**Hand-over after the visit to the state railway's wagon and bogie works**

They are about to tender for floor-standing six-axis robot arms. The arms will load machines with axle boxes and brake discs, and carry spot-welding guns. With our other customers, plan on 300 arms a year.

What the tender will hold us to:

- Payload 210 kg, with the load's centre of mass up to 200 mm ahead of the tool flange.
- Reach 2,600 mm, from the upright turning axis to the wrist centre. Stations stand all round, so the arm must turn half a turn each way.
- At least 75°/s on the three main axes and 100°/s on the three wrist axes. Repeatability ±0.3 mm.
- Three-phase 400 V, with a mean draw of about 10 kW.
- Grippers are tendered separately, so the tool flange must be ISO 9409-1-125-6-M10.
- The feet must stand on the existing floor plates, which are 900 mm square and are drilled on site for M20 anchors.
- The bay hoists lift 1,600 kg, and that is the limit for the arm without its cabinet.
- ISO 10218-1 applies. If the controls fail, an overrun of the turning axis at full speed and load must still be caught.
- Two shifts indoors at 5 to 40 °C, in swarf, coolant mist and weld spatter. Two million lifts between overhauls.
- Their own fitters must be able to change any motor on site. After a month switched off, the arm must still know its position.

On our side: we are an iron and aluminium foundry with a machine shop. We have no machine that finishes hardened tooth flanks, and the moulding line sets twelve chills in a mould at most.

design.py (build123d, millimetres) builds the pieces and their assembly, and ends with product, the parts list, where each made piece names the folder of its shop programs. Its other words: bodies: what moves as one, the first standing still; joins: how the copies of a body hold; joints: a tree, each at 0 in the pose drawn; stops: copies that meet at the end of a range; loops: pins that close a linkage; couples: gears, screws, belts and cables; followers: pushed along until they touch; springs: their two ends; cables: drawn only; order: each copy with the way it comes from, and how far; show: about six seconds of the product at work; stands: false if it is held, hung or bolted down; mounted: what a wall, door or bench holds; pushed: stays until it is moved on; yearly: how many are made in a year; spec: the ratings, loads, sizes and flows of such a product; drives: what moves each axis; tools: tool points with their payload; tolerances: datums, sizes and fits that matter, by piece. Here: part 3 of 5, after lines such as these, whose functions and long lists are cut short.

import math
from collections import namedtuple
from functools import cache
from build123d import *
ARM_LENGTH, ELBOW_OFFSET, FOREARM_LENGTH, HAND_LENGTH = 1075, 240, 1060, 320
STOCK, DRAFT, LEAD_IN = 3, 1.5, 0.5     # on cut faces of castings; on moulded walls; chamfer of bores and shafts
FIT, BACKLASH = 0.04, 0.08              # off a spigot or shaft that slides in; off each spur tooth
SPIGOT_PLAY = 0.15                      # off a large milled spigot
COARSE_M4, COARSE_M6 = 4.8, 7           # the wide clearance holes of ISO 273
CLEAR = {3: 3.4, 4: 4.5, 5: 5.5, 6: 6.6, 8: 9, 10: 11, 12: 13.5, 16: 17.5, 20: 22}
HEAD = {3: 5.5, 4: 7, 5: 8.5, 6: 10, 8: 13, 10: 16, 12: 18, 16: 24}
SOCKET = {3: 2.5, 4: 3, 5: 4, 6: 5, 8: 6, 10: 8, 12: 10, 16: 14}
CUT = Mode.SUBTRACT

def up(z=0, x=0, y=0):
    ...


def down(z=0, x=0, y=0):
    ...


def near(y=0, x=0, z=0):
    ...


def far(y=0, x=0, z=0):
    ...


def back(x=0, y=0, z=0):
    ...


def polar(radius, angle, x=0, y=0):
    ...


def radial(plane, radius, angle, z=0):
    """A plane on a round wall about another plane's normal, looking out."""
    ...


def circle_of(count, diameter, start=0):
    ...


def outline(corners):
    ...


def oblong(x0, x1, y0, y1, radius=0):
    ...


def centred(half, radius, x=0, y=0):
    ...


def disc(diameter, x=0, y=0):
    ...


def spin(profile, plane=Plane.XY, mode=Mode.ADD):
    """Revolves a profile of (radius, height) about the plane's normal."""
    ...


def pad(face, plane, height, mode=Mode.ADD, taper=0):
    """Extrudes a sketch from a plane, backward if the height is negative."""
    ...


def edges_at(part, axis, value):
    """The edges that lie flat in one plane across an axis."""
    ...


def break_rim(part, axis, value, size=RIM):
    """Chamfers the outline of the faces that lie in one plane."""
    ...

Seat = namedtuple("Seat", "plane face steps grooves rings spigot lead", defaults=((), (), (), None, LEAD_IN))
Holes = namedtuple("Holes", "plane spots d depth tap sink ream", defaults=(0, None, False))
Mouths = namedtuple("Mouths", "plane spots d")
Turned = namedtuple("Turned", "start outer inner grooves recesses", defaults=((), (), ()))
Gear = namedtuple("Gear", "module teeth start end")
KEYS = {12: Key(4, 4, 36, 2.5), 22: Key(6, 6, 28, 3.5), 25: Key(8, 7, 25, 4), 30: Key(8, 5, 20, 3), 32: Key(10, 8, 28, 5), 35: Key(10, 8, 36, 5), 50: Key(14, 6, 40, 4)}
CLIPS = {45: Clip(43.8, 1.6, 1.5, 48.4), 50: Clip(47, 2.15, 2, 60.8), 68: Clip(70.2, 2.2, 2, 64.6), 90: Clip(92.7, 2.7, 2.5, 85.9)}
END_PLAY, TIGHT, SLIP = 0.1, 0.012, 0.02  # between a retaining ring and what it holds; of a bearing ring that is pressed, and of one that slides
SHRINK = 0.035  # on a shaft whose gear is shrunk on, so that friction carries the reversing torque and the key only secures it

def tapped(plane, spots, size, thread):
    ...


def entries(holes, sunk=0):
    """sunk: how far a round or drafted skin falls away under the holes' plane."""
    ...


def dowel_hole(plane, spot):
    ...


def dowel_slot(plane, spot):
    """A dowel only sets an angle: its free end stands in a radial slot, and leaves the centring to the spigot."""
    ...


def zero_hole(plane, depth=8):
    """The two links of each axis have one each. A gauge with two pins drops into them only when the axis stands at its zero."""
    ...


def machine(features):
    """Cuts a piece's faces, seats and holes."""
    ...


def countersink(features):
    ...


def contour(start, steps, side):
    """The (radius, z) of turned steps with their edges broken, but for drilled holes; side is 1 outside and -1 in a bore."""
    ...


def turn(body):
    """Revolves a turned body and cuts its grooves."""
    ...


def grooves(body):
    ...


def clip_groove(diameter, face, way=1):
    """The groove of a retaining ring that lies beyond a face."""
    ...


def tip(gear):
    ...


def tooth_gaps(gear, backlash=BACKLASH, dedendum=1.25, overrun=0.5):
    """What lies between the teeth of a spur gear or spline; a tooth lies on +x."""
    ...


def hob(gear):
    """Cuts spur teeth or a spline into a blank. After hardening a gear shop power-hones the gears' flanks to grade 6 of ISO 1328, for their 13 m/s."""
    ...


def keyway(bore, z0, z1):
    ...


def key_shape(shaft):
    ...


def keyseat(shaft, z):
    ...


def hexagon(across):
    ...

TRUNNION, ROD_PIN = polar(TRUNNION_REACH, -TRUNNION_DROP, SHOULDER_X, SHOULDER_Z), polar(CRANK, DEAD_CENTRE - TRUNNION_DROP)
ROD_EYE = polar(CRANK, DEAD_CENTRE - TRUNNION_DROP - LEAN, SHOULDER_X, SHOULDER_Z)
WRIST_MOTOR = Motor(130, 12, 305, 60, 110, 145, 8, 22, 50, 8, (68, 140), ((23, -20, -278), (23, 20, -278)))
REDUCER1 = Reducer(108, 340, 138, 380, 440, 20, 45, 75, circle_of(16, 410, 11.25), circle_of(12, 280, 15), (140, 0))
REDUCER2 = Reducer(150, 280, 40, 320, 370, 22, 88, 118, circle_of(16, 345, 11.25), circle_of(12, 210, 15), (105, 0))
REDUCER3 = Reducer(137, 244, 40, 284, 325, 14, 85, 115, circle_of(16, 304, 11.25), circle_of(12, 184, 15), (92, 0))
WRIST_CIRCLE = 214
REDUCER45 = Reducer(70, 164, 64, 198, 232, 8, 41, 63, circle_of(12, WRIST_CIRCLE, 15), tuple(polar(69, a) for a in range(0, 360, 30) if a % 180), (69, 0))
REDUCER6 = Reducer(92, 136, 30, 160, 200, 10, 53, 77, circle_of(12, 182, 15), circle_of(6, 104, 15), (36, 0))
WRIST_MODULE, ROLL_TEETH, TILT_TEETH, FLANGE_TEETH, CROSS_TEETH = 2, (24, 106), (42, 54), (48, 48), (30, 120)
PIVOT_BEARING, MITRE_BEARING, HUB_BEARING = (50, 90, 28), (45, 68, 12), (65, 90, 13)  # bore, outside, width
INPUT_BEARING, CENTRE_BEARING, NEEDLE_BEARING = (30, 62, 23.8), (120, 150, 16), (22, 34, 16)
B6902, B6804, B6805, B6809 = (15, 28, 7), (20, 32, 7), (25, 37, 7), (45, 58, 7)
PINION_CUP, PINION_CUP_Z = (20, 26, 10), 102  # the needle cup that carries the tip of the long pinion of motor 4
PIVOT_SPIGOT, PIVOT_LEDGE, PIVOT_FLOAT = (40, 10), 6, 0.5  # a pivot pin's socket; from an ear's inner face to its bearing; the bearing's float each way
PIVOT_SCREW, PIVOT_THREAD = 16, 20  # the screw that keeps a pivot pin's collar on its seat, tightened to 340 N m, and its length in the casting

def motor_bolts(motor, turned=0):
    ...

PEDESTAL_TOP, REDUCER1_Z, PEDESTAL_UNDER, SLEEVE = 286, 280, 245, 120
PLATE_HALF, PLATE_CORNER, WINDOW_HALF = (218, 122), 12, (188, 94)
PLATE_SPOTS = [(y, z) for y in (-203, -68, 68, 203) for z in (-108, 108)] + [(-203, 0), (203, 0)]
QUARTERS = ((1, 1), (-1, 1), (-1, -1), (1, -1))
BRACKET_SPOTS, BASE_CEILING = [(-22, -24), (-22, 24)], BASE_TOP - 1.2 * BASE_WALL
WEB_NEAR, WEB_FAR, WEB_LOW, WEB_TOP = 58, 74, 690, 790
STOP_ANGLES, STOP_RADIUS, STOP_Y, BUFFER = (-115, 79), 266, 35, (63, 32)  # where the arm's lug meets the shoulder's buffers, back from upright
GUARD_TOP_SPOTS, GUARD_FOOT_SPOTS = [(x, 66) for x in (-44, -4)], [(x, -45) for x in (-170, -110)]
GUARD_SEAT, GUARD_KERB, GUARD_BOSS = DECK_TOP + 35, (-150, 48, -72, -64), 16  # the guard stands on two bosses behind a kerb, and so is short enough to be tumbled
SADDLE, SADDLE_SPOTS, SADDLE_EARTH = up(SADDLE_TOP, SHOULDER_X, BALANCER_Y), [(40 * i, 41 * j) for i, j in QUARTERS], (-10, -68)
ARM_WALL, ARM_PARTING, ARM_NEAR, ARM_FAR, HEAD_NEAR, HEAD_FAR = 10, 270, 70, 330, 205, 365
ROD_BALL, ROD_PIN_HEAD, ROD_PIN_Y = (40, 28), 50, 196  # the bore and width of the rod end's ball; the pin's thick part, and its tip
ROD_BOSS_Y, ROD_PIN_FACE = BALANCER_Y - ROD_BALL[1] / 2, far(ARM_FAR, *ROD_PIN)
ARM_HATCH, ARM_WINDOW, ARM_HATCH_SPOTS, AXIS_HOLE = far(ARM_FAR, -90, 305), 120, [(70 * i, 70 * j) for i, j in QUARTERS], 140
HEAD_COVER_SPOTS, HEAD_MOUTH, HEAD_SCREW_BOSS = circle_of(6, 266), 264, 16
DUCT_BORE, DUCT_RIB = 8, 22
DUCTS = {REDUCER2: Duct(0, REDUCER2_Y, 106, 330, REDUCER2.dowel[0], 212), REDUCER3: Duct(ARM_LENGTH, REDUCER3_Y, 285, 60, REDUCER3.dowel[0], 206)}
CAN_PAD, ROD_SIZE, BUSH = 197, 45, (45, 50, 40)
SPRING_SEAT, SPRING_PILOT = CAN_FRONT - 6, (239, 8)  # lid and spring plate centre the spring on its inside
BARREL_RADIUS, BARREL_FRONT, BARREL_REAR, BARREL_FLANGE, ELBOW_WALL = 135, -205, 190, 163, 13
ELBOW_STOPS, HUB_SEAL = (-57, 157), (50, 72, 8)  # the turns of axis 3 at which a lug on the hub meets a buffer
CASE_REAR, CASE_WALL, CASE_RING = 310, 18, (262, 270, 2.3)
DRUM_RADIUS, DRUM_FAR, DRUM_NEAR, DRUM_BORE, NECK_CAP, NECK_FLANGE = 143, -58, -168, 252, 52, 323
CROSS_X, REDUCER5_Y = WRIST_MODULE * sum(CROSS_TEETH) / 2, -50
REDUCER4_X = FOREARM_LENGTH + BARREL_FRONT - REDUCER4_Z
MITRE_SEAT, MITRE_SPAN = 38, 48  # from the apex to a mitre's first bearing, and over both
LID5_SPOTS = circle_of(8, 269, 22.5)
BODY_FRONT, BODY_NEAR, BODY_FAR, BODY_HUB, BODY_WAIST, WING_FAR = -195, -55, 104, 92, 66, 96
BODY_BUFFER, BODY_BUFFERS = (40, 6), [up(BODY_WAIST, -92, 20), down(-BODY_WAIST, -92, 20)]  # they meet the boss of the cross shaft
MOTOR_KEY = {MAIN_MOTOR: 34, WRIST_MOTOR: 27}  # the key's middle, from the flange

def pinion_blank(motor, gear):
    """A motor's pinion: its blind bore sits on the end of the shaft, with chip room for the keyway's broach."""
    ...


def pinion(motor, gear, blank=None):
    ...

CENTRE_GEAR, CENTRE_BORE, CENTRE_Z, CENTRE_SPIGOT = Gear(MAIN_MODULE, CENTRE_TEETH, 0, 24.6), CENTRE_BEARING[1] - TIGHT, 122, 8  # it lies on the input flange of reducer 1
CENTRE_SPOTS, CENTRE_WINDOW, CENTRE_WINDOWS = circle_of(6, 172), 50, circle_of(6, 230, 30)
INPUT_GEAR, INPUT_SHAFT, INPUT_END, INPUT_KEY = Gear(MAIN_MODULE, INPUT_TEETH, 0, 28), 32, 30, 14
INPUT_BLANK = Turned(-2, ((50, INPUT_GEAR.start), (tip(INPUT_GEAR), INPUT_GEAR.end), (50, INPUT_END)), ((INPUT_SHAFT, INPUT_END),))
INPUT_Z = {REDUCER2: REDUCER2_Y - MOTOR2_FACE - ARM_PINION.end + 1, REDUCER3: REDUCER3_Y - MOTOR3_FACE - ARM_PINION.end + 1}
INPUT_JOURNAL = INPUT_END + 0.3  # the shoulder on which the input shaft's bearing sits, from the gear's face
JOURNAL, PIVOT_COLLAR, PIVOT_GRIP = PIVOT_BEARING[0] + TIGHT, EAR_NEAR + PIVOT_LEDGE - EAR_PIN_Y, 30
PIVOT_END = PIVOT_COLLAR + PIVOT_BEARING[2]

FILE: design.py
PIVOT_BLANK = Turned(1 - PIVOT_SPIGOT[1], ((PIVOT_SPIGOT[0] - SLIP, 0), (70, PIVOT_COLLAR - 5), (58, PIVOT_COLLAR), (JOURNAL, PIVOT_END + 6)),
                     ((CLEAR[PIVOT_SCREW], PIVOT_GRIP), (HEAD[PIVOT_SCREW] + 2, PIVOT_END + 6)), (clip_groove(PIVOT_BEARING[0], PIVOT_END),))


def make_pivot_pin():
    with BuildPart() as part:
        turn(PIVOT_BLANK)
    return part.part


# The rod pin's screw clamps the ball of the rod end between the pin's shoulder and a boss of the arm; z is from that boss.
ROD_PIN_GRIP, ROD_PIN_TOP = 72, ARM_FAR - 1 - ROD_BOSS_Y
ROD_PIN_BLANK = Turned(ROD_PIN_Y - ROD_BOSS_Y, ((ROD_BALL[0] - SLIP, ROD_BALL[1]), (ROD_PIN_HEAD - SLIP, ROD_PIN_TOP)), ((CLEAR[12], ROD_PIN_GRIP), (21, ROD_PIN_TOP)))
ROD_PIN_CUTS = {"puller thread": Holes(up(ROD_PIN_TOP), [(0, 0)], 24, 19, 14)}


def make_rod_pin():
    with BuildPart() as part:
        turn(ROD_PIN_BLANK)
        machine(ROD_PIN_CUTS)
    return part.part


# The rod's z is from its eye
ROD_END_LENGTH, ROD_THREAD, ROD_PITCH, ROD_NUT, PLATE_Z, ROD_OUT = 142, 39, 3, (60, 39), 957, math.dist(ROD_EYE, TRUNNION)
# The spring is hot coiled from 51CrV4, hardened, shot peened and preset, to EN 13906-1; its bar is peeled and its ends are ground
SPRING_FREE, SPRING_WIRE, SPRING_OUTER, SPRING_COILS, SPRING_PLATE = 885, 35, 312, 8.25, 10
PLATE_HUB = (80, 220, 63)  # the spring plate's conical hub: its diameters, and how far it reaches into the spring
PLATE_DISH = (92, 230, 37)  # the rod's nut sinks into the hub, so that the spring has the whole length of the can: the dish's diameters and depth
DISH_FLOOR, PLATE_RIM, PLATE_CHAMFER = SPRING_PLATE - PLATE_DISH[2], SPRING_OUTER - SPRING_WIRE // 2, 3  # the chamfer clears the can's round corner
SPRING_LENGTH, ROD_TAIL = PLATE_Z - ROD_OUT - SPRING_SEAT, PLATE_Z + DISH_FLOOR + ROD_NUT[1] + 6
ROD_BLANK = Turned(ROD_END_LENGTH - 58, ((ROD_THREAD, ROD_END_LENGTH), (ROD_SIZE, PLATE_Z - PLATE_HUB[2]), (ROD_THREAD, ROD_TAIL)), grooves=((34.6, ROD_END_LENGTH - 7, ROD_END_LENGTH),))
SPRING_PLATE_BLANK = Turned(-PLATE_HUB[2], ((SPRING_PILOT[0], 0), (PLATE_RIM, SPRING_PLATE)), ((ROD_THREAD + 0.5, DISH_FLOOR),))
SPRING_PLATE_PROFILES = ([(PLATE_HUB[0] / 2, -PLATE_HUB[2]), (PLATE_HUB[1] / 2, -SPRING_PILOT[1])] + contour(-SPRING_PILOT[1], SPRING_PLATE_BLANK.outer, 1)[:-2]
                         + [(PLATE_RIM / 2, SPRING_PLATE - PLATE_CHAMFER), (PLATE_RIM / 2 - PLATE_CHAMFER, SPRING_PLATE)],
                         contour(-PLATE_HUB[2], SPRING_PLATE_BLANK.inner, -1) + [(PLATE_DISH[0] / 2, DISH_FLOOR), (PLATE_DISH[1] / 2, SPRING_PLATE)])


def make_balancer_rod():
    with BuildPart() as part:
        turn(ROD_BLANK)
    return part.part


def make_spring_plate():
    with BuildPart() as part:
        spin(SPRING_PLATE_PROFILES[0] + SPRING_PLATE_PROFILES[1][::-1])
    return part.part


def make_balancer_spring():
    with BuildPart() as part:
        pad(disc(SPRING_OUTER), up(), SPRING_LENGTH)
        pad(disc(SPRING_OUTER - 2 * SPRING_WIRE), up(), SPRING_LENGTH, CUT)
    return part.part


# ---------------------------------------------------------------- gears behind the elbow (z is the elbow's x)
# Each bearing is pressed onto the hub of a gear and slides into its seat, so that no fit is pushed home through the balls.
ROLL_TUBE, ROLL_SEAT, TILT_TUBE, FLANGE_BAR, FLANGE_END = (50.8, 38.1), 50, (30, 20), 12.5, 12
GROUND_END, GROUND_OFF, TUBE_CONE = 64, 0.05, (0.45, 4)  # the ends of the tilt tube, where they slide into their gears, and their lead-in
HUB_BEARING_X, CASE_BEARING_X = BARREL_REAR - 20, CASE_REAR - CASE_WALL
ROLL_GEAR, TILT_GEAR, FLANGE_GEAR = (Gear(WRIST_MODULE, teeth[1], x, x + width) for teeth, x, width in
                                     ((ROLL_TEETH, 214, 20), (TILT_TEETH, 244, 18), (FLANGE_TEETH, 272, 18)))
ROLL_PINION, TILT_PINION, FLANGE_PINION = (Gear(WRIST_MODULE, teeth[0], CASE_REAR - gear.end - 1, CASE_REAR - gear.start + 1) for teeth, gear in
                                           ((ROLL_TEETH, ROLL_GEAR), (TILT_TEETH, TILT_GEAR), (FLANGE_TEETH, FLANGE_GEAR)))
ROLL_TUBE_END, TILT_TUBE_END, HUB_SEAL_X = 222, 252, HUB_BEARING_X - HUB_SEAL[2] - 2  # the seal runs on the tube itself, in front of the gear's keyway
ROLL_GEAR_BLANK = Turned(HUB_BEARING_X, ((HUB_BEARING[0] + TIGHT, HUB_BEARING_X + HUB_BEARING[2]), (70, ROLL_GEAR.start), (tip(ROLL_GEAR), ROLL_GEAR.end)),
                         ((ROLL_SEAT, ROLL_TUBE_END), (44, ROLL_GEAR.end - B6809[2] - 2), (55, ROLL_GEAR.end - B6809[2]), (B6809[1] + SLIP, ROLL_GEAR.end)))
TILT_GEAR_BLANK = Turned(ROLL_GEAR.end - B6809[2], ((B6809[0] + TIGHT, ROLL_GEAR.end), (49, TILT_GEAR.start), (tip(TILT_GEAR), TILT_GEAR.end)),
                         ((TILT_TUBE[0], TILT_TUBE_END), (24, TILT_GEAR.end - B6805[2] - 1), (35, TILT_GEAR.end - B6805[2]), (B6805[1] + SLIP, TILT_GEAR.end)))
FLANGE_GEAR_BLANK = Turned(TILT_GEAR.end - B6805[2], ((B6805[0] + TIGHT, TILT_GEAR.end), (28, FLANGE_GEAR.start), (tip(FLANGE_GEAR), FLANGE_GEAR.end), (28, CASE_BEARING_X - 0.4),
                                                      (B6805[0] + TIGHT, CASE_BEARING_X + B6805[2] - 0.4)), ((FLANGE_END, CASE_BEARING_X + B6805[2] - 0.4),))


def roll_pinion_blank():
    """With a journal beyond its teeth, which runs on the needles of a cup in the gear case."""
    blank, end = pinion_blank(WRIST_MOTOR, ROLL_PINION), PINION_CUP_Z + PINION_CUP[2]
    return blank._replace(outer=blank.outer + ((PINION_CUP[0] - SLIP, end),), inner=blank.inner[:2] + ((HEAD[WRIST_MOTOR.end_screw] + 1, end),))


def make_roll_pinion():
    return pinion(WRIST_MOTOR, ROLL_PINION, roll_pinion_blank())


def make_tilt_pinion():
    return pinion(WRIST_MOTOR, TILT_PINION)


def make_flange_pinion():
    return pinion(WRIST_MOTOR, FLANGE_PINION)


def make_roll_gear():
    with BuildPart() as part:
        turn(ROLL_GEAR_BLANK)
        keyway(ROLL_SEAT, ROLL_GEAR_BLANK.start, ROLL_GEAR.end)
        hob(ROLL_GEAR)
    return part.part


def make_tilt_gear():
    with BuildPart() as part:
        turn(TILT_GEAR_BLANK)
        keyway(TILT_TUBE[0], TILT_GEAR_BLANK.start, TILT_GEAR.end)
        hob(TILT_GEAR)
    return part.part


def make_flange_gear():
    with BuildPart() as part:
        turn(FLANGE_GEAR_BLANK)
        keyway(FLANGE_END, FLANGE_GEAR_BLANK.start, FLANGE_GEAR_BLANK.inner[0][1])
        hob(FLANGE_GEAR)
    return part.part


# ---------------------------------------------------------------- the three shafts in the forearm (z is the elbow's x)
APEX_X, MITRE_SOCKET, MITRE_END, HOLLOW_END, HOLLOW_STOP = CROSS_X - FOREARM_LENGTH, 79, 92, 112, (31, 37)
SMALL_SPAN, SMALL_KEY = (15.5, 76), 55  # the small mitres' ends and their key, from the apex
# The roll shaft is splined into reducer 4 and shrunk into its gear. Behind the spline come a relief for the hob and the track of the forearm's seal;
# in its nose sits the seal that runs on the tilt shaft.
SPLINE, SPLINE_RELIEF, TUBE_SEAL = Gear(1.25, 38, 0, 20), (44, 14), (30, 40, 7)  # the relief's diameter and width
ROLL_NOSE, ROLL_TAIL = REDUCER4_X - HOLLOW_STOP[0] - FOREARM_LENGTH + 0.4, ROLL_TUBE_END - 0.4
ROLL_SPLINE, ROLL_KEY = SPLINE._replace(start=ROLL_NOSE, end=ROLL_NOSE + SPLINE.end), (HUB_BEARING_X + ROLL_TUBE_END) / 2
ROLL_TRACKS = (ROLL_SPLINE.end + SPLINE_RELIEF[1], ROLL_NOSE + GROUND_END), (HUB_SEAL_X - 10, HUB_BEARING_X)  # hardened and ground, under the two seals
ROLL_SHAFT = Turned(ROLL_NOSE, ((tip(SPLINE) - FIT, ROLL_TRACKS[0][1]), (ROLL_TUBE[0], ROLL_TRACKS[1][0]), (ROLL_SEAT + SHRINK, ROLL_TAIL)),
                    ((TUBE_SEAL[1], ROLL_NOSE + TUBE_SEAL[2] + 1), (ROLL_TUBE[1], ROLL_TAIL)), ((SPLINE_RELIEF[0], ROLL_SPLINE.end, ROLL_TRACKS[0][0]),))
TILT_SHAFT = Turned(APEX_X + MITRE_SOCKET + 0.4, ((TILT_TUBE[0], TILT_TUBE_END - 0.4),), ((TILT_TUBE[1], TILT_TUBE_END - 0.4),))
TILT_KEYS, TILT_TRACK = (APEX_X + HOLLOW_END - 14, TILT_TUBE_END - 13), (ROLL_NOSE - 8, ROLL_NOSE + 16)
TILT_SEAT, TILT_TAIL = (TILT_TUBE[0] - GROUND_OFF) / 2, TILT_SHAFT.outer[0][1]
TILT_ENDS = ([(TILT_SEAT - TUBE_CONE[0], TILT_SHAFT.start), (TILT_SEAT, TILT_SHAFT.start + TUBE_CONE[1]), (TILT_SEAT, TILT_TRACK[1])],
             [(TILT_SEAT, TILT_TAIL - GROUND_END), (TILT_SEAT, TILT_TAIL - TUBE_CONE[1]), (TILT_SEAT - TUBE_CONE[0], TILT_TAIL)])  # the ground profiles
FLANGE_SHAFT, FLANGE_KEYS = (APEX_X + SMALL_SPAN[0] + 0.5, CASE_BEARING_X + 4), (APEX_X + SMALL_KEY, FLANGE_GEAR.start + 3)
FLANGE_SEAT = (FLANGE_END - SLIP) / 2
FLANGE_PROFILE = [(FLANGE_SEAT - 0.2, FLANGE_SHAFT[0]), (FLANGE_SEAT, FLANGE_SHAFT[0] + 2), (FLANGE_SEAT, FLANGE_SHAFT[1] - 2), (FLANGE_SEAT - 0.2, FLANGE_SHAFT[1])]  # ground all along
# Two guides part the inner shaft into three spans. Each runs on it on two sealed ball bearings, and stands fast in the tilt tube on two squeezed O-rings,
# which take up the scatter of the drawn bore and damp the shaft. Tube and shaft then whirl together at 4,000 rpm or more, well above the 2,660 that they reach.
GUIDE_BEARING, GUIDE_RING, GUIDE_SPOTS, GUIDE_LENGTH = (12, 18, 4), (16, 2), (-480, -110), 22  # the O-ring's bore and cord
GUIDE_BORE, GUIDE_SEATS = GUIDE_BEARING[1] - TIGHT, (0, GUIDE_LENGTH - GUIDE_BEARING[2])

GUIDE_BLANK = Turned(0, ((TILT_TUBE[1] - 0.25, GUIDE_LENGTH),), ((GUIDE_BORE, GUIDE_BEARING[2]), (16, GUIDE_BEARING[2] + 1), (13, GUIDE_SEATS[1] - 1), (16, GUIDE_SEATS[1]), (GUIDE_BORE, GUIDE_LENGTH)),
                     ((16.7, 7, 9.8), (16.7, 12.2, 15)))


def make_roll_shaft():
    with BuildPart() as part:
        turn(ROLL_SHAFT)
        keyseat(ROLL_SEAT, ROLL_KEY)
        hob(ROLL_SPLINE)
    return part.part


def make_tilt_shaft():
    (outside, inside), (first, last) = TILT_TUBE, TILT_ENDS
    with BuildPart() as part:
        spin(first + [(outside / 2, first[-1][1]), (outside / 2, last[0][1])] + last + [(inside / 2, TILT_TAIL), (inside / 2, TILT_SHAFT.start)])
        for z in TILT_KEYS:
            keyseat(outside, z)
    return part.part


def make_flange_shaft():
    with BuildPart() as part:
        spin([(0, FLANGE_SHAFT[0]), *FLANGE_PROFILE, (0, FLANGE_SHAFT[1])])
        for z in FLANGE_KEYS:
            keyseat(FLANGE_END, z)
    return part.part


def make_shaft_guide():
    with BuildPart() as part:
        turn(GUIDE_BLANK)
    return part.part


# ---------------------------------------------------------------- mitre gears (z from the apex)
# After hardening a gear shop laps them in pairs, which are marked and kept together.
Mitre = namedtuple("Mitre", "module teeth face")
LARGE_MITRE, SMALL_MITRE, MITRE_PRESSURE, ADDENDUM, DEDENDUM = Mitre(3.5, 17, 10), Mitre(2.5, 15, 8.5), 20, 0.9, 1.1
HAND_MITRE = LARGE_MITRE._replace(face=13)
MITRE_BACKLASH = 0.04  # off each tooth
NEST_START, NEST_END, NOSE = 27, 75, 25  # the small mitre's bearings in the large one; the large one's front face
NEEDLE_END, NEST_BALLS = NEST_START + NEEDLE_BEARING[2], NEST_END - B6804[2]


def cone_length(mitre):
    return mitre.module * mitre.teeth / math.sqrt(2)


def on_cone(mitre, distance, height):
    """(radius, z) at a distance from the apex and a height over the pitch cone, in modules."""
    over = height * mitre.module * distance / cone_length(mitre)
    return (distance + over) / math.sqrt(2), (distance - over) / math.sqrt(2)


def mitre_flank(mitre, height):
    """The ray from the apex along one flank of the gap on +x, at a height over the pitch cone: a spherical involute."""
    pitch = math.pi / 4
    base, cone = math.asin(math.sin(pitch) * math.cos(math.radians(MITRE_PRESSURE))), pitch + math.atan(height * mitre.module / cone_length(mitre))
    involute = lambda angle: math.acos(math.cos(angle) / math.cos(base)) / math.sin(base) - math.acos(math.tan(base) / math.tan(angle)) if angle > base else 0
    half = (math.pi / 2 + MITRE_BACKLASH / mitre.module) / mitre.teeth + involute(cone) - involute(pitch)
    return Vector(math.sin(cone) * math.cos(half), math.sin(cone) * math.sin(half), math.cos(cone))


def mitre_teeth(mitre):
    """Cuts the gaps, which run toward the apex; a tooth lies on +x."""
    rays, sections = [mitre_flank(mitre, -DEDENDUM + (DEDENDUM + ADDENDUM + 0.3) * k / 12) for k in range(13)], []
    for distance in (cone_length(mitre) - mitre.face - 1, cone_length(mitre) + 0.5):
        left = [ray * (distance * math.sqrt(2) / (ray.X + ray.Z)) for ray in rays]
        right = [Vector(p.X, -p.Y, p.Z) for p in left[::-1]]
        sections.append(Wire([Edge.make_spline(left), Edge.make_line(left[-1], right[0]), Edge.make_spline(right), Edge.make_line(right[-1], left[0])]))
    gap = Solid.make_loft(sections, True)
    add([Rot(0, 0, 360 * (k + 0.5) / mitre.teeth) * gap for k in range(mitre.teeth)], mode=CUT)


MITRE_HUB, MITRE_CLIP = ((52, MITRE_SEAT), (MITRE_BEARING[0] + TIGHT, MITRE_END)), (clip_groove(MITRE_BEARING[0], MITRE_SEAT + MITRE_SPAN),)
HOLLOW_MITRE_BLANK = Turned(NOSE, MITRE_HUB + ((43, HOLLOW_END),), ((NEEDLE_BEARING[1] - TIGHT, NEEDLE_END), (B6804[1] + 0.2, NEST_BALLS - 1), (B6804[1] - TIGHT, NEST_END), (27, MITRE_SOCKET),
                                                                  (TILT_TUBE[0], HOLLOW_END)), MITRE_CLIP, ((36, MITRE_SOCKET, MITRE_SOCKET + 5),))
HAND_SHAFT = 25
HAND_MITRE_BLANK = Turned(NOSE, MITRE_HUB, ((HAND_SHAFT, MITRE_END),), MITRE_CLIP)
SMALL_MITRE_BLANK = Turned(SMALL_SPAN[0], ((25, NEST_START), (NEEDLE_BEARING[0] + TIGHT, NEEDLE_END - 1), (B6804[0] + TIGHT, SMALL_SPAN[1])), ((FLANGE_END, SMALL_SPAN[1]),))


def mitre_profiles(mitre, blank):
    """The outside and the inside of a mitre's blank, each from the tips of the teeth at the toe to the end of the hub."""
    toe, heel = on_cone(mitre, cone_length(mitre) - mitre.face, ADDENDUM), on_cone(mitre, cone_length(mitre), ADDENDUM)
    root, hub = on_cone(mitre, cone_length(mitre), -DEDENDUM - 0.2), contour(blank.start, blank.outer, 1)
    return [toe, heel, root, (hub[1][0], root[1]), *hub[2:]], [toe, (sum(toe) - blank.start, blank.start), *contour(blank.start, blank.inner, -1)]


def mitre_blank(mitre, blank):
    outside, inside = mitre_profiles(mitre, blank)
    spin(outside + inside[:0:-1])
    grooves(blank)


def make_hollow_mitre():
    with BuildPart() as part:
        mitre_blank(LARGE_MITRE, HOLLOW_MITRE_BLANK)
        keyway(TILT_TUBE[0], MITRE_SOCKET + 2, HOLLOW_END)
        mitre_teeth(LARGE_MITRE)
    return part.part


def make_hand_mitre():
    with BuildPart() as part:
        mitre_blank(HAND_MITRE, HAND_MITRE_BLANK)
        keyway(HAND_SHAFT, NOSE - 1, MITRE_END)
        mitre_teeth(HAND_MITRE)
    return part.part


def make_small_mitre():
    with BuildPart() as part:
        mitre_blank(SMALL_MITRE, SMALL_MITRE_BLANK)
        keyway(FLANGE_END, SMALL_SPAN[0] - 1, SMALL_SPAN[1])
        mitre_teeth(SMALL_MITRE)
    return part.part


SPACER_BLANK = Turned(0, ((MITRE_BEARING[1] - 0.2, MITRE_SPAN - 2 * MITRE_BEARING[2]),), ((61, MITRE_SPAN - 2 * MITRE_BEARING[2]),))
NEST_SPACER_BLANK = Turned(NEEDLE_END, ((23.5, NEST_BALLS),), ((B6804[0] + 0.1, NEST_BALLS),))  # its length is faced to suit, and sets the small mitre's mesh


def make_nest_spacer():
    with BuildPart() as part:
        turn(NEST_SPACER_BLANK)
    return part.part


def make_bearing_spacer():
    with BuildPart() as part:
        turn(SPACER_BLANK)
    return part.part


# ---------------------------------------------------------------- spur stages in the wrist's drum (z toward the cover)
TILT_WHEEL, FLANGE_WHEEL = Gear(WRIST_MODULE, CROSS_TEETH[1], 123, 139), Gear(WRIST_MODULE, CROSS_TEETH[1], 143, 159)
TILT_CROSS, FLANGE_CROSS = Gear(WRIST_MODULE, CROSS_TEETH[0], 122, 140), Gear(WRIST_MODULE, CROSS_TEETH[0], 143, 160)
WHEEL_HUB, COVER_BEARING_Z = HOLLOW_STOP[1] - REDUCER5_Y, 167
CROSS_KEY, THROUGH_KEYS, WHEEL_SPLINE = HOLLOW_END - 14, (-62, 153), SPLINE._replace(start=WHEEL_HUB, end=WHEEL_HUB + 12)
TILT_CROSS_BLANK = Turned(MITRE_SOCKET + 2, ((TILT_TUBE[0] - FIT, HOLLOW_END), (40, TILT_CROSS.start), (tip(TILT_CROSS), TILT_CROSS.end)),
                          ((18.5, TILT_CROSS.end - B6902[2] - 1), (24, TILT_CROSS.end - B6902[2]), (B6902[1] - TIGHT, TILT_CROSS.end)))
FLANGE_CROSS_BLANK = Turned(SMALL_SPAN[0] + 0.5, ((FLANGE_END - SLIP, SMALL_SPAN[1]), (B6902[0] - FIT, TILT_CROSS.end - B6902[2]), (B6902[0] + TIGHT, TILT_CROSS.end),
                                                  (17.5, FLANGE_CROSS.start), (tip(FLANGE_CROSS), FLANGE_CROSS.end)))
FLANGE_CROSS_CUTS = {"end thread": tapped(down(FLANGE_CROSS_BLANK.start), [(0, 0)], 6, 14)}
TILT_WHEEL_BLANK = Turned(WHEEL_HUB, ((tip(SPLINE) - FIT, TILT_WHEEL.start), (tip(TILT_WHEEL), TILT_WHEEL.end)),
                          ((32, TILT_WHEEL.end - B6805[2]), (B6805[1] - TIGHT, TILT_WHEEL.end)), ((SPLINE_RELIEF[0], WHEEL_SPLINE.end, WHEEL_SPLINE.end + SPLINE_RELIEF[1]),))
FLANGE_WHEEL_BLANK = Turned(TILT_WHEEL.end, ((28.5, TILT_WHEEL.end + 1), (44, FLANGE_WHEEL.start), (tip(FLANGE_WHEEL), FLANGE_WHEEL.end), (44, COVER_BEARING_Z - 1.4), (28.5, COVER_BEARING_Z - 0.4)),
                            ((HAND_SHAFT, COVER_BEARING_Z - 0.4),))
WEB_HOLES = {wheel: Holes(up(wheel.end), circle_of(8, 160), 40, wheel.end - wheel.start + 1) for wheel in (TILT_WHEEL, FLANGE_WHEEL)}
THROUGH_BLANK = Turned(4 - MITRE_END, ((HAND_SHAFT - 0.02, -NOSE), (28, TILT_WHEEL.end - B6805[2]), (HAND_SHAFT + TIGHT, TILT_WHEEL.end), (HAND_SHAFT - 0.02, COVER_BEARING_Z + B6805[2])))


def make_tilt_cross_pinion():
    with BuildPart() as part:
        turn(TILT_CROSS_BLANK)
        keyseat(TILT_TUBE[0], CROSS_KEY)
        hob(TILT_CROSS)
    return part.part


def make_flange_cross_pinion():
    with BuildPart() as part:
        turn(FLANGE_CROSS_BLANK)
        keyseat(FLANGE_END, SMALL_KEY)
        machine(FLANGE_CROSS_CUTS)
        hob(FLANGE_CROSS)
    return part.part


def make_tilt_wheel():
    with BuildPart() as part:
        turn(TILT_WHEEL_BLANK)
        hob(WHEEL_SPLINE)
        machine({"web holes": WEB_HOLES[TILT_WHEEL]})
        hob(TILT_WHEEL)
    return part.part


def make_flange_wheel():
    with BuildPart() as part:
        turn(FLANGE_WHEEL_BLANK)
        keyway(HAND_SHAFT, FLANGE_WHEEL_BLANK.start, COVER_BEARING_Z)
        machine({"web holes": WEB_HOLES[FLANGE_WHEEL]})
        hob(FLANGE_WHEEL)
    return part.part


def make_through_shaft():
    with BuildPart() as part:
        turn(THROUGH_BLANK)
        for z in THROUGH_KEYS:
            keyseat(HAND_SHAFT, z)
    return part.part


# ---------------------------------------------------------------- wrist cover (z outward from the drum's face)
COVER5_RADIUS, COVER5_RIM, COVER5_FACE, COVER5_BOSS, COVER5_SPIGOT, COVER5_GRIP = 141, 14, 8, 16, 6, 7
COVER5_RING, COVER5_SEAT = (254, 260.4, 1.9), COVER_BEARING_Z + DRUM_NEAR  # the groove for a 2.5 mm O-ring; the mouth of the bearing's seat
COVER5_OUTSIDE = [(COVER5_RADIUS, COVER5_RIM - 2), (COVER5_RADIUS - 2, COVER5_RIM), (127, COVER5_RIM), (121, COVER5_FACE), (38, COVER5_FACE), (30, COVER5_BOSS), (0, COVER5_BOSS)]
COVER5_DIMPLE = (30, 3)
COVER5_BORE = B6805[1] - TIGHT
COVER5_INSIDE = [(0, COVER5_SEAT + 9), (16, COVER5_SEAT + 9), (16, COVER5_SEAT + B6805[2]), (COVER5_BORE / 2, COVER5_SEAT + B6805[2]), (COVER5_BORE / 2, COVER5_SEAT + LEAD_IN),
                 (COVER5_BORE / 2 + LEAD_IN, COVER5_SEAT), (113, COVER5_SEAT), (118, -COVER5_SPIGOT)]
COVER5_CUTS = {"screw holes": Holes(up(COVER5_RIM), LID5_SPOTS, CLEAR[5], COVER5_RIM + 1, sink=(10, COVER5_RIM - COVER5_GRIP)), "joint face": Seat(down(), 0, rings=(COVER5_RING,))}


def make_wrist_cover():
    spigot = (DRUM_BORE - SPIGOT_PLAY) / 2
    with BuildPart() as part:
        spin(COVER5_INSIDE + [(spigot - LEAD_IN, -COVER5_SPIGOT), (spigot, LEAD_IN - COVER5_SPIGOT), (spigot, 0), (COVER5_RADIUS, 0)] + COVER5_OUTSIDE)
        pad(disc(COVER5_DIMPLE[0]), down(COVER5_BOSS), COVER5_DIMPLE[1], CUT)
        machine(COVER5_CUTS)
        countersink([entries(COVER5_CUTS["screw holes"]), Mouths(up(COVER5_BOSS), [(0, 0)], COVER5_DIMPLE[0])])
    return part.part


# ---------------------------------------------------------------- output end (z forward from the wrist centre)
REDUCER6_Z, OUTPUT_END, OUTPUT_SCREWS, FLANGE_SCREWS = REDUCER6.over - BODY_FRONT, 268, 240, 305
OUTPUT_BLANK = Turned(0.5 - BODY_FRONT, ((240, 232), (224, OUTPUT_END)), ((REDUCER6.flange + 1, REDUCER6_Z - REDUCER6.under), (REDUCER6.spigot, OUTPUT_END)))
OUTPUT_CUTS = {"screw holes": Holes(up(OUTPUT_END), REDUCER6.case_bolts, CLEAR[8], 51, sink=(15, OUTPUT_END - OUTPUT_SCREWS))}
# The face is that of ISO 9409-1-125-6-M10: six threads and a 10 H7 pin hole on a 125 circle, an 80 H7 recess, and a 160 h8 rim.
TOOL_CIRCLE, TOOL_RECESS, TOOL_RIM = 125, 80, (160, 12)  # the rim's diameter and height
FLANGE_BLANK = Turned(REDUCER6_Z - 3, ((192, 276), (206, HAND_LENGTH - TOOL_RIM[1]), (TOOL_RIM[0], HAND_LENGTH)), ((REDUCER6.carrier, REDUCER6_Z), (0, HAND_LENGTH - 12), (TOOL_RECESS, HAND_LENGTH)))
FLANGE_CUTS = {
    "screw holes": Holes(up(HAND_LENGTH), REDUCER6.carrier_bolts, CLEAR[10], HAND_LENGTH - REDUCER6_Z + 1, sink=(18, HAND_LENGTH - FLANGE_SCREWS)),
    "tool threads": tapped(up(HAND_LENGTH), circle_of(6, TOOL_CIRCLE), 10, 20),
    "pin hole": Holes(up(HAND_LENGTH), [polar(TOOL_CIRCLE / 2, 270)], 10, 14, ream=True),
    "dowel slot": dowel_slot(down(REDUCER6_Z), REDUCER6.dowel),
    "zero hole": zero_hole(radial(up(), 103, 270, 296)),
}
FLANGE_MOUTHS = [entries(FLANGE_CUTS[name]) for name in ("screw holes", "tool threads", "pin hole")]


def make_output_housing():
    with BuildPart() as part:
        turn(OUTPUT_BLANK)
        machine(OUTPUT_CUTS)
    return part.part


def make_tool_flange():
    with BuildPart() as part:
        turn(FLANGE_BLANK)
        machine(FLANGE_CUTS)
        countersink(FLANGE_MOUTHS)
    return part.part


# ---------------------------------------------------------------- sheet pieces and the battery board
SHEET, GROMMET_HOLE, HEAD_COVER, BRACKET_HALF, BRACKET_FOOT, BRACKET_EYE, BRACKET_ROUND = 3, 76, 284, 48, 34, 54, 40
PANEL_SHEET, GASKET, GASKET_SQUEEZED = 4, 3, 2.4
SOCKET_SPOTS, SOCKET_WINDOW = [(-90, 40), (90, 40)], (54, 17.5)  # cut-outs for size 24 B bulkhead housings
SOCKET_SCREWS = [(65 * i, 16 * j) for i, j in QUARTERS]
EARTH_SPOT, BOARD_HALF, BOARD_THICK, STANDOFF = (-150, -50), (50, 35), 1.6, (4.2, 10)
HATCH_SPOT, HATCH_HALF, HATCH_WINDOW, HATCH_SCREWS = (60, -40), (68, 52), (53, 38), [(60 * i, 44 * j) for i, j in QUARTERS]  # the battery board comes out on it
BOARD_SCREWS, BOARD_LEAD = [(45 * i, 30 * j) for i, j in QUARTERS], (30, -26)
CELL_HOLDERS, HOLDER_PEGS = [(-20, 17), (-20, -4)], [(2.75, 6), (49.25, -6)]


def spread(centres, spots):
    return [(x + a, y + b) for x, y in centres for a, b in spots]


PANEL_THREADS = spread(SOCKET_SPOTS, SOCKET_SCREWS) + spread([HATCH_SPOT], HATCH_SCREWS)


def make_connector_plate():
    with BuildPart() as part:
        pad(centred(PLATE_HALF, PLATE_CORNER), up(), PANEL_SHEET)
        break_rim(part, "Z", PANEL_SHEET, LEAD_IN)
        pad(centred(HATCH_WINDOW, 4, *HATCH_SPOT), up(), PANEL_SHEET, CUT)
        for spot in SOCKET_SPOTS:
            pad(centred(SOCKET_WINDOW, 2, *spot), up(), PANEL_SHEET, CUT)
        for spots, size in ((PLATE_SPOTS, COARSE_M6), (PANEL_THREADS, 4), ([EARTH_SPOT], CLEAR[6])):
            with Locations(*spots):
                Hole(size / 2)
    return part.part


def make_plate_gasket():
    with BuildPart() as part:
        pad(centred(PLATE_HALF, PLATE_CORNER), up(), GASKET)
        pad(centred(WINDOW_HALF, 20), up(), GASKET, CUT)
        with Locations(*PLATE_SPOTS):
            Hole(COARSE_M6 / 2)
    return part.part


def make_battery_hatch():
    with BuildPart() as part:
        pad(centred(HATCH_HALF, 8), up(), SHEET)
        for spots, size in ((HATCH_SCREWS, COARSE_M4), (BOARD_SCREWS, STANDOFF[0])):
            with Locations(*spots):
                Hole(size / 2)
    return part.part


def make_hatch_gasket():
    with BuildPart() as part:
        pad(centred(HATCH_HALF, 8), up(), GASKET)
        pad(centred(HATCH_WINDOW, 4), up(), GASKET, CUT)
        with Locations(*HATCH_SCREWS):
            Hole(COARSE_M4 / 2)
    return part.part


def make_head_cover():
    with BuildPart() as part:
        pad(disc(HEAD_COVER), up(), SHEET)
        Hole(GROMMET_HOLE / 2)
        with Locations(*HEAD_COVER_SPOTS):
            Hole(CLEAR[6] / 2)
    return part.part


def make_harness_bracket():
    top = BRACKET_EYE + BRACKET_HALF
    with BuildPart() as part:
        pad(outline([(-BRACKET_FOOT, 0), (SHEET, 0, 2 * SHEET), (SHEET, top), (0, top), (0, SHEET, SHEET), (-BRACKET_FOOT, SHEET)]), near(BRACKET_HALF), 2 * BRACKET_HALF)
        fillet(part.edges().filter_by(Axis.X).group_by(Axis.Z)[-1], BRACKET_ROUND)
        pad(disc(GROMMET_HOLE, 0, BRACKET_EYE), back(), SHEET, CUT)
        for spot in BRACKET_SPOTS:
            pad(disc(CLEAR[6], *spot), up(), SHEET, CUT)
    return part.part


GUARD_Y, GUARD_SPAN, GUARD_TOP, GUARD_FOOT = -63, (-190, 48), -52, (-90, -33)  # its wall's inner face and its length; where its top begins and its foot ends
GUARD_CORNER = 6, 24  # it is cut back to clear the balancer


def make_harness_guard():
    """It clamps the harness high over axis 1, and walls it off from the near side."""
    top, outer, (x0, x1) = WEB_TOP + SHEET, GUARD_Y - SHEET, GUARD_SPAN
    section = [(GUARD_FOOT[1], GUARD_SEAT), (GUARD_FOOT[1], GUARD_SEAT + SHEET), (GUARD_Y, GUARD_SEAT + SHEET, SHEET), (GUARD_Y, WEB_TOP, SHEET), (WEB_FAR, WEB_TOP), (WEB_FAR, top),
               (outer, top, 2 * SHEET), (outer, GUARD_SEAT, 2 * SHEET)]
    with BuildPart() as part:
        pad(outline(section), back(x0), x1 - x0)
        pad(oblong(x0, GUARD_TOP, outer, WEB_FAR), up(WEB_TOP - SHEET), 2 * SHEET, CUT)
        pad(oblong(GUARD_FOOT[0], x1, outer, WEB_FAR), up(GUARD_SEAT), 2 * SHEET, CUT)
        pad(outline([(GUARD_CORNER[0], WEB_FAR), (x1, GUARD_CORNER[1]), (x1, WEB_FAR)]), up(WEB_TOP), SHEET, CUT)
        pad(disc(GROMMET_HOLE), up(WEB_TOP), SHEET, CUT)
        for spots, z in ((GUARD_TOP_SPOTS, WEB_TOP), (GUARD_FOOT_SPOTS, GUARD_SEAT)):
            for spot in spots:
                pad(disc(COARSE_M6, *spot), up(z), SHEET, CUT)
    return part.part


def make_saddle_plate():
    with BuildPart() as part:
        pad(centred((50, 50), 8), up(), SHEET)
        Hole(GROMMET_HOLE / 2)
        with Locations(*SADDLE_SPOTS):
            Hole(CLEAR[6] / 2)
    return part.part


ARM_BRACKET, ARM_EARTH_SPOT = down(0, 0, -10).rotated((0, 0, -90)), (-40, 38)  # on the inside of the arm's hatch
ARM_BRACKET_SPOTS = [tuple(ARM_BRACKET.from_local_coords(spot))[:2] for spot in BRACKET_SPOTS]


def make_arm_hatch():
    with BuildPart() as part:
        pad(centred((80, 80), 10), up(), SHEET)
        with Locations(*ARM_HATCH_SPOTS, *ARM_BRACKET_SPOTS, ARM_EARTH_SPOT):
            Hole(CLEAR[6] / 2)
    return part.part


def make_battery_board():
    with BuildPart() as part:
        pad(centred(BOARD_HALF, 3), up(), BOARD_THICK)
        with Locations(*BOARD_SCREWS):
            Hole(1.6)
        with Locations(*spread(CELL_HOLDERS, HOLDER_PEGS)):
            Hole(1.3)
    return part.part


# ---------------------------------------------------------------- bought units
PLUG_PITCH, PLUG_GRIP, SOCKET_HEIGHT = {23: 1, 40: 1.5}, 12, 20
MOTOR_RIB, MOTOR_RIBS = (6, 3), (-0.8, -0.4, 0.4, 0.8)  # width and height; their places across a side, as shares of its half width


def motor_sockets(motor):
    """The threads and faces of a motor's power and encoder sockets."""
    return [(size, far(motor.side / 2 + SOCKET_HEIGHT, x, z)) for size, x, z in motor.sockets]


@cache
def stator(motor):
    half, bolt, flute = motor.side / 2, motor.circle / math.sqrt(8), HEAD[motor.screw] / 2 + 3
    shield, rear = 2.5 * motor.flange, motor.length - half

    def fluted(h):
        quarter = [(h, bolt - flute, 3), (bolt - flute, bolt - flute, flute), (bolt - flute, h, 3)]
        return outline([(x * c - y * s, x * s + y * c, r) for c, s in ((1, 0), (0, 1), (-1, 0), (0, -1)) for x, y, r in quarter])

    with BuildPart() as part:
        pad(fluted(half), down(-rear), half)
        chamfer(edges_at(part, "Z", -motor.length), 2.5)
        pad(centred((half, half), motor.side / 9), down(), motor.flange)
        pad(fluted(half), down(), shield)
        pad(fluted(half - MOTOR_RIB[1]), down(), rear)
        for turned in range(0, 360, 90):  # the frame is ribbed between its two end shields
            for across in MOTOR_RIBS:
                pad(Rot(0, 0, turned) * centred((MOTOR_RIB[1], MOTOR_RIB[0] / 2), 0, half - MOTOR_RIB[1] - 0.5, across * (bolt - flute)), down(-shield), rear - shield)
        spin([(0, motor.length), (0.24 * motor.side, motor.length), (0.22 * motor.side, motor.length + motor.cap, 6), (0, motor.length + motor.cap)], down())
        turn(Turned(-1, ((motor.pilot - FIT, 5),)))
        for size, face in motor_sockets(motor):
            pad(disc(size), face, -SOCKET_HEIGHT - 4)
            pad(centred((size / 2 + 4,) * 2, 3), face.offset(4 - SOCKET_HEIGHT), -8)
        pad(disc(motor.rotor[0] + 1.2), down(-38), motor.rotor[1] + 4, CUT)
        pad(disc(motor.shaft + 0.1), down(6), motor.length - 20, CUT)
        for spot in motor_bolts(motor):
            pad(disc(CLEAR[motor.screw], *spot), down(), motor.flange, CUT)
    return part.part


@cache
def rotor(motor):
    with BuildPart() as part:
        turn(Turned(30 - motor.length, ((motor.shaft, -40 - motor.rotor[1]), (motor.rotor[0], -40), (motor.shaft, motor.reach))))
        keyseat(motor.shaft, MOTOR_KEY[motor])
        machine({"end thread": tapped(up(motor.reach), [(0, 0)], motor.end_screw, 2 * motor.end_screw + 6)})
    return part.part


def plug_outlet(size):
    return back(1.5 * size, 0, size)


@cache
def plug(size):
    """An elbow plug, whose cable leaves along +x."""
    with BuildPart() as part:
        spin([(size / 2, -PLUG_GRIP), (size / 2 + 3, -PLUG_GRIP, 1), (size / 2 + 3, 8, 1), (size / 2, 8), (size / 2, 1.5 * size, 0.4 * size), (0, 1.5 * size), (0, 0), (size / 2, 0)])
        spin([(0, 0), (0.3 * size, 0), (0.42 * size, -0.5 * size), (0.42 * size, -1.5 * size), (0, -1.5 * size)], plug_outlet(size))
    return part.part


END_COVER = 4  # on the input side of the hollow wrist reducers, with holes for the carrier's screws and for the anvil behind its dowel
CARRIER_CAP = 7  # the centre bore of reducers 2 and 3 lets an anvil reach the input shaft while its gear and bearing go on; a cap so deep then shuts it


def main_bearings(reducer, play=0):
    """The two angular contact bearings that hold the carrier in the case."""
    return [Pos(0, 0, z - play) * ring(reducer.carrier - 2, reducer.carrier + 10 + 2 * play, 10 + 2 * play) for z in (reducer.nose + 4, reducer.length - 18)]


@cache
def reducer_case(reducer):
    r = reducer
    with BuildPart() as part:
        turn(Turned(r.nose, ((r.spigot - FIT, r.under), (r.flange, r.over), (r.spigot - FIT, r.length)), ((r.carrier + 0.1, r.length),)))
        add(main_bearings(r, 0.05), mode=CUT)
        if r is REDUCER45:
            add(Pos(0, 0, r.length - END_COVER) * ring(r.bore + 1, r.carrier + 2, END_COVER))
            for spot in (*r.carrier_bolts, r.dowel):
                pad(disc(19, *spot), down(r.length), END_COVER, CUT)
        holes = [(spot, CLEAR[12 if r.flange > 300 else 8]) for spot in r.case_bolts] + [(spot, 8) for spot in circle_of(12, WRIST_CIRCLE)] * (r is REDUCER45)
        for spot, size in holes:
            pad(disc(size, *spot), up(r.under), r.over - r.under, CUT)
    return part.part


THROUGH_SEAT = {REDUCER2: (16, 126), REDUCER45: (10, 53)}  # carriers that are bolted through: screw, and its seat
CARRIER_THREAD = {REDUCER1: (16, 30), REDUCER3: (16, 30), REDUCER6: (10, 22)}  # carriers that are tapped: screw, and depth
INPUT_START = 40
INPUT_COLLAR = {REDUCER1: (152, 80), REDUCER45: (REDUCER45.bore, 29)}


def input_collar(reducer, play=0):
    diameter, z = INPUT_COLLAR.get(reducer, (reducer.bore, INPUT_START + 20))
    return Pos(0, 0, z - play) * ring(diameter - 2, diameter + 8 + 2 * play, 10 + 2 * play)


@cache
def reducer_carrier(reducer):
    r = reducer
    length = r.length - (END_COVER + 0.5) * (r is REDUCER45)
    bore = {REDUCER1: ((r.bore, 68), (152, length)), REDUCER6: ((0, INPUT_START), (r.bore, length))}.get(r, ((r.bore, length),))
    with BuildPart() as part:
        turn(Turned(0, ((r.carrier - FIT, length),), bore))
        add(main_bearings(r))
        add(input_collar(r, 0.05), mode=CUT)
        if r in THROUGH_SEAT:
            size, seat = THROUGH_SEAT[r]
            machine({"screw holes": Holes(up(r.length), r.carrier_bolts, CLEAR[size], r.length + 1, sink=(HEAD[size] + 2, r.length - seat))})
        else:
            machine({"threads": tapped(down(), r.carrier_bolts, *CARRIER_THREAD[r])})
        machine({"dowel hole": dowel_hole(down(), r.dowel)})
        if r in DUCTS:
            pad(disc(DUCT_BORE, *polar(DUCTS[r].port, DUCTS[r].angle)), up(), length, CUT)
    return part.part


HAND_STUB_END, HAND_STUB_KEY = REDUCER6_Z - 50, REDUCER6_Z - 70


@cache
def reducer_input(reducer):
    r = reducer
    with BuildPart() as part:
        if r is REDUCER1:
            turn(Turned(68.5, ((151.9, CENTRE_Z - 12), (190, CENTRE_Z), (CENTRE_BORE - FIT, CENTRE_Z + CENTRE_SPIGOT)), ((SLEEVE + 6, CENTRE_Z - 2), (142, CENTRE_Z + CENTRE_SPIGOT))))
            for spot in CENTRE_SPOTS:
                pad(disc(8, *spot), down(CENTRE_Z), 12, CUT)
        elif r is REDUCER45:
            turn(Turned(1, ((r.bore - 0.1, r.length),), ((tip(SPLINE), HOLLOW_STOP[0]), (42, HOLLOW_STOP[1]), (tip(SPLINE), r.length))))
            add(tooth_gaps(SPLINE._replace(start=HOLLOW_STOP[0] - SPLINE.end, end=HOLLOW_STOP[1] + SPLINE.end), backlash=0, dedendum=0.9, overrun=0))
        elif r is REDUCER6:
            turn(Turned(INPUT_START + 0.5, ((r.bore - 0.1, r.length), (HAND_SHAFT - 0.02, HAND_STUB_END))))
            keyseat(HAND_SHAFT, HAND_STUB_KEY)
        else:
            journal = INPUT_Z[r] + INPUT_JOURNAL
            turn(Turned(INPUT_START + 0.5, ((r.bore - 0.1, INPUT_Z[r] + INPUT_BLANK.start), (INPUT_SHAFT + SHRINK, journal), (INPUT_BEARING[0] + TIGHT, journal + INPUT_BEARING[2]))))
            keyseat(INPUT_SHAFT, INPUT_Z[r] + INPUT_KEY)
        add(input_collar(r))
    return part.part


@cache
def ring(inside, outside, width):
    """A plain ring on z = 0: a bush, a washer, a standoff."""
    with BuildPart() as part:
        pad(disc(outside), up(), width)
        Hole(inside / 2)
    return part.part


def ball_track(bearing, play=0):
    bore, outside, width = bearing
    return Pos(0, 0, width / 2) * Solid.make_torus(bore / 2 + 0.2 * (outside - bore), 0.12 * (outside - bore) + play)


@cache
def inner_ring(bearing):
    bore, outside, width = bearing
    with BuildPart() as part:
        turn(Turned(0, ((bore + 0.32 * (outside - bore), width),), ((bore, width),)))
        add(ball_track(bearing, 0.03), mode=CUT)
    return part.part


@cache
def outer_ring(bearing):
    """With its seals and its row of balls."""
    bore, outside, width = bearing
    with BuildPart() as part:
        turn(Turned(0, ((outside, width),), ((bore + 0.32 * (outside - bore) + 0.4, width),)))
        add(ball_track(bearing))
    return part.part


@cache
def retaining_ring(diameter):
    clip = CLIPS[diameter]
    with BuildPart() as part:
        add(ring(*sorted((clip.groove, clip.rim)), clip.thick))
        pad(oblong(-diameter, 0, -diameter / 14, diameter / 14), up(), clip.thick, CUT)
    return part.part


@cache
def lip_seal(shaft, bore, width):
    r, s, wall = shaft / 2, bore / 2, min(2, (bore - shaft) / 8)
    with BuildPart() as part:
        spin([(r + 1, 0), (s, 0), (s, width), (s - wall, width), (s - wall, 2), (r + 1 + wall, 2), (r + 1 + wall, width - 2), (r + 1, width - 2), (r - 0.3, width - 4)])
    return part.part


@cache
def sealing_cap(bore, width):
    with BuildPart() as part:
        spin([(0, 0), (bore / 2, 0, 1), (bore / 2, -width), (bore / 2 - 2.5, -width), (bore / 2 - 2.5, -2), (0, -2)])
    return part.part


@cache
def o_ring(bore, cord):
    return Solid.make_torus((bore + cord) / 2, cord / 2)


@cache
def key(shaft):
    with BuildPart() as part:
        pad(key_shape(shaft), up(), KEYS[shaft].height)
    return part.part


@cache
def cap_screw(size, length):
    r, head = size / 2, HEAD[size] / 2
    with BuildPart() as part:
        spin([(0, -length), (r - 0.6, -length), (r, 0.6 - length), (r, 0), (head, 0), (head, 0.9 * size), (0.9 * head, size), (0, size)])
        pad(hexagon(SOCKET[size]), down(size), 0.55 * size, CUT)
    return part.part


@cache
def set_screw(size, length):
    with BuildPart() as part:
        spin([(0, -length), (size / 2 - 0.6, -length), (size / 2, 0.6 - length), (size / 2, 0), (0, 0)])
        pad(hexagon(size / 2), down(), 0.4 * length, CUT)
    return part.part


BUFFER_STUDS = {BUFFER: (12, 12), BODY_BUFFER: (8, 8)}


@cache
def buffer(size):
    (diameter, height), (thread_size, length) = size, BUFFER_STUDS[size]
    with BuildPart() as part:
        spin([(0, -length), (thread_size / 2, -length), (thread_size / 2, 0), (diameter / 2, 0), (diameter / 2, height, 2), (0, height)])
    return part.part

@cache
def dowel(diameter, length):
    r, lead = diameter / 2, diameter / 10
    with BuildPart() as part:
        spin([(0, 0), (r - lead, 0), (r, lead), (r, length - lead), (r - lead, length), (0, length)])
    return part.part


def make_rod_end():
    with BuildPart() as part:
        pad(disc(94), back(-12), 24)
        pad(disc(47), back(-ROD_BALL[1] / 2), ROD_BALL[1])
        spin([(0, 36), (11, 36), (26, 66), (26, ROD_END_LENGTH - 22), (32.5, ROD_END_LENGTH - 18), (32.5, ROD_END_LENGTH), (0, ROD_END_LENGTH)])
        pad(disc(ROD_BALL[0]), back(-ROD_BALL[1] / 2), ROD_BALL[1], CUT)
        pad(disc(ROD_THREAD), down(ROD_END_LENGTH), 65, CUT)
    return part.part


def nut(size, across, height):
    with BuildPart() as part:
        pad(hexagon(across), up(), height)
        Hole(size / 2)
    return part.part


EARTH_WASHER, LUG_RING, LUG_BARREL, LUG_END = (6.4, 11, 0.7), (6.4, 11, 1), 5.6, 19


def make_earth_lug():
    with BuildPart() as part:
        add(ring(*LUG_RING))
        pad(oblong(4, LUG_END, -2, 2), up(), LUG_RING[2])
        pad(disc(LUG_BARREL), back(LUG_END, 0, LUG_BARREL / 2 + 0.2), -9)
    return part.part


CABLE_PITCH, CABLE_ROWS = 15, (-5, 7)  # the power cables of motors 3 to 6 lie in one row, their encoder cables over them


def cable_size(k, signal):
    return 7 if signal else 14 if k < 3 else 11


def cable_spot(k, signal):
    """A cable's place across the harness and over its middle; those of motors 1 and 2 lie under the others."""
    return ((k - 3.5) * CABLE_PITCH, CABLE_ROWS[signal]) if k > 1 else ((2 * k - 1) * (20, 8)[not signal], -20 + 3 * signal)


def make_grommet(first):
    """It grips the cables from one motor on, so that they twist and bend between two grommets only."""
    r = GROMMET_HOLE / 2 + 0.2
    with BuildPart() as part:
        spin([(0, -3), (r + 4, -3, 2), (r + 4, 0), (r, 0), (r, SHEET), (r + 4, SHEET), (r + 4, SHEET + 3, 2), (0, SHEET + 3)])
        for k, signal in ((k, signal) for k in range(first, 6) for signal in (0, 1)):
            with Locations(cable_spot(k, signal)):
                Hole(cable_size(k, signal) / 2)
    return part.part


def make_edge_guard():
    r = AXIS_HOLE / 2 + 0.2
    with BuildPart() as part:
        spin([(r - 5, -3, 4), (r + 7, -3, 2), (r + 7, 0), (r, 0), (r, ARM_WALL), (r + 7, ARM_WALL), (r + 7, ARM_WALL + 3, 2), (r - 5, ARM_WALL + 3, 4)])
    return part.part


SOCKET_FLANGE, SOCKET_DEPTH = 5, 16
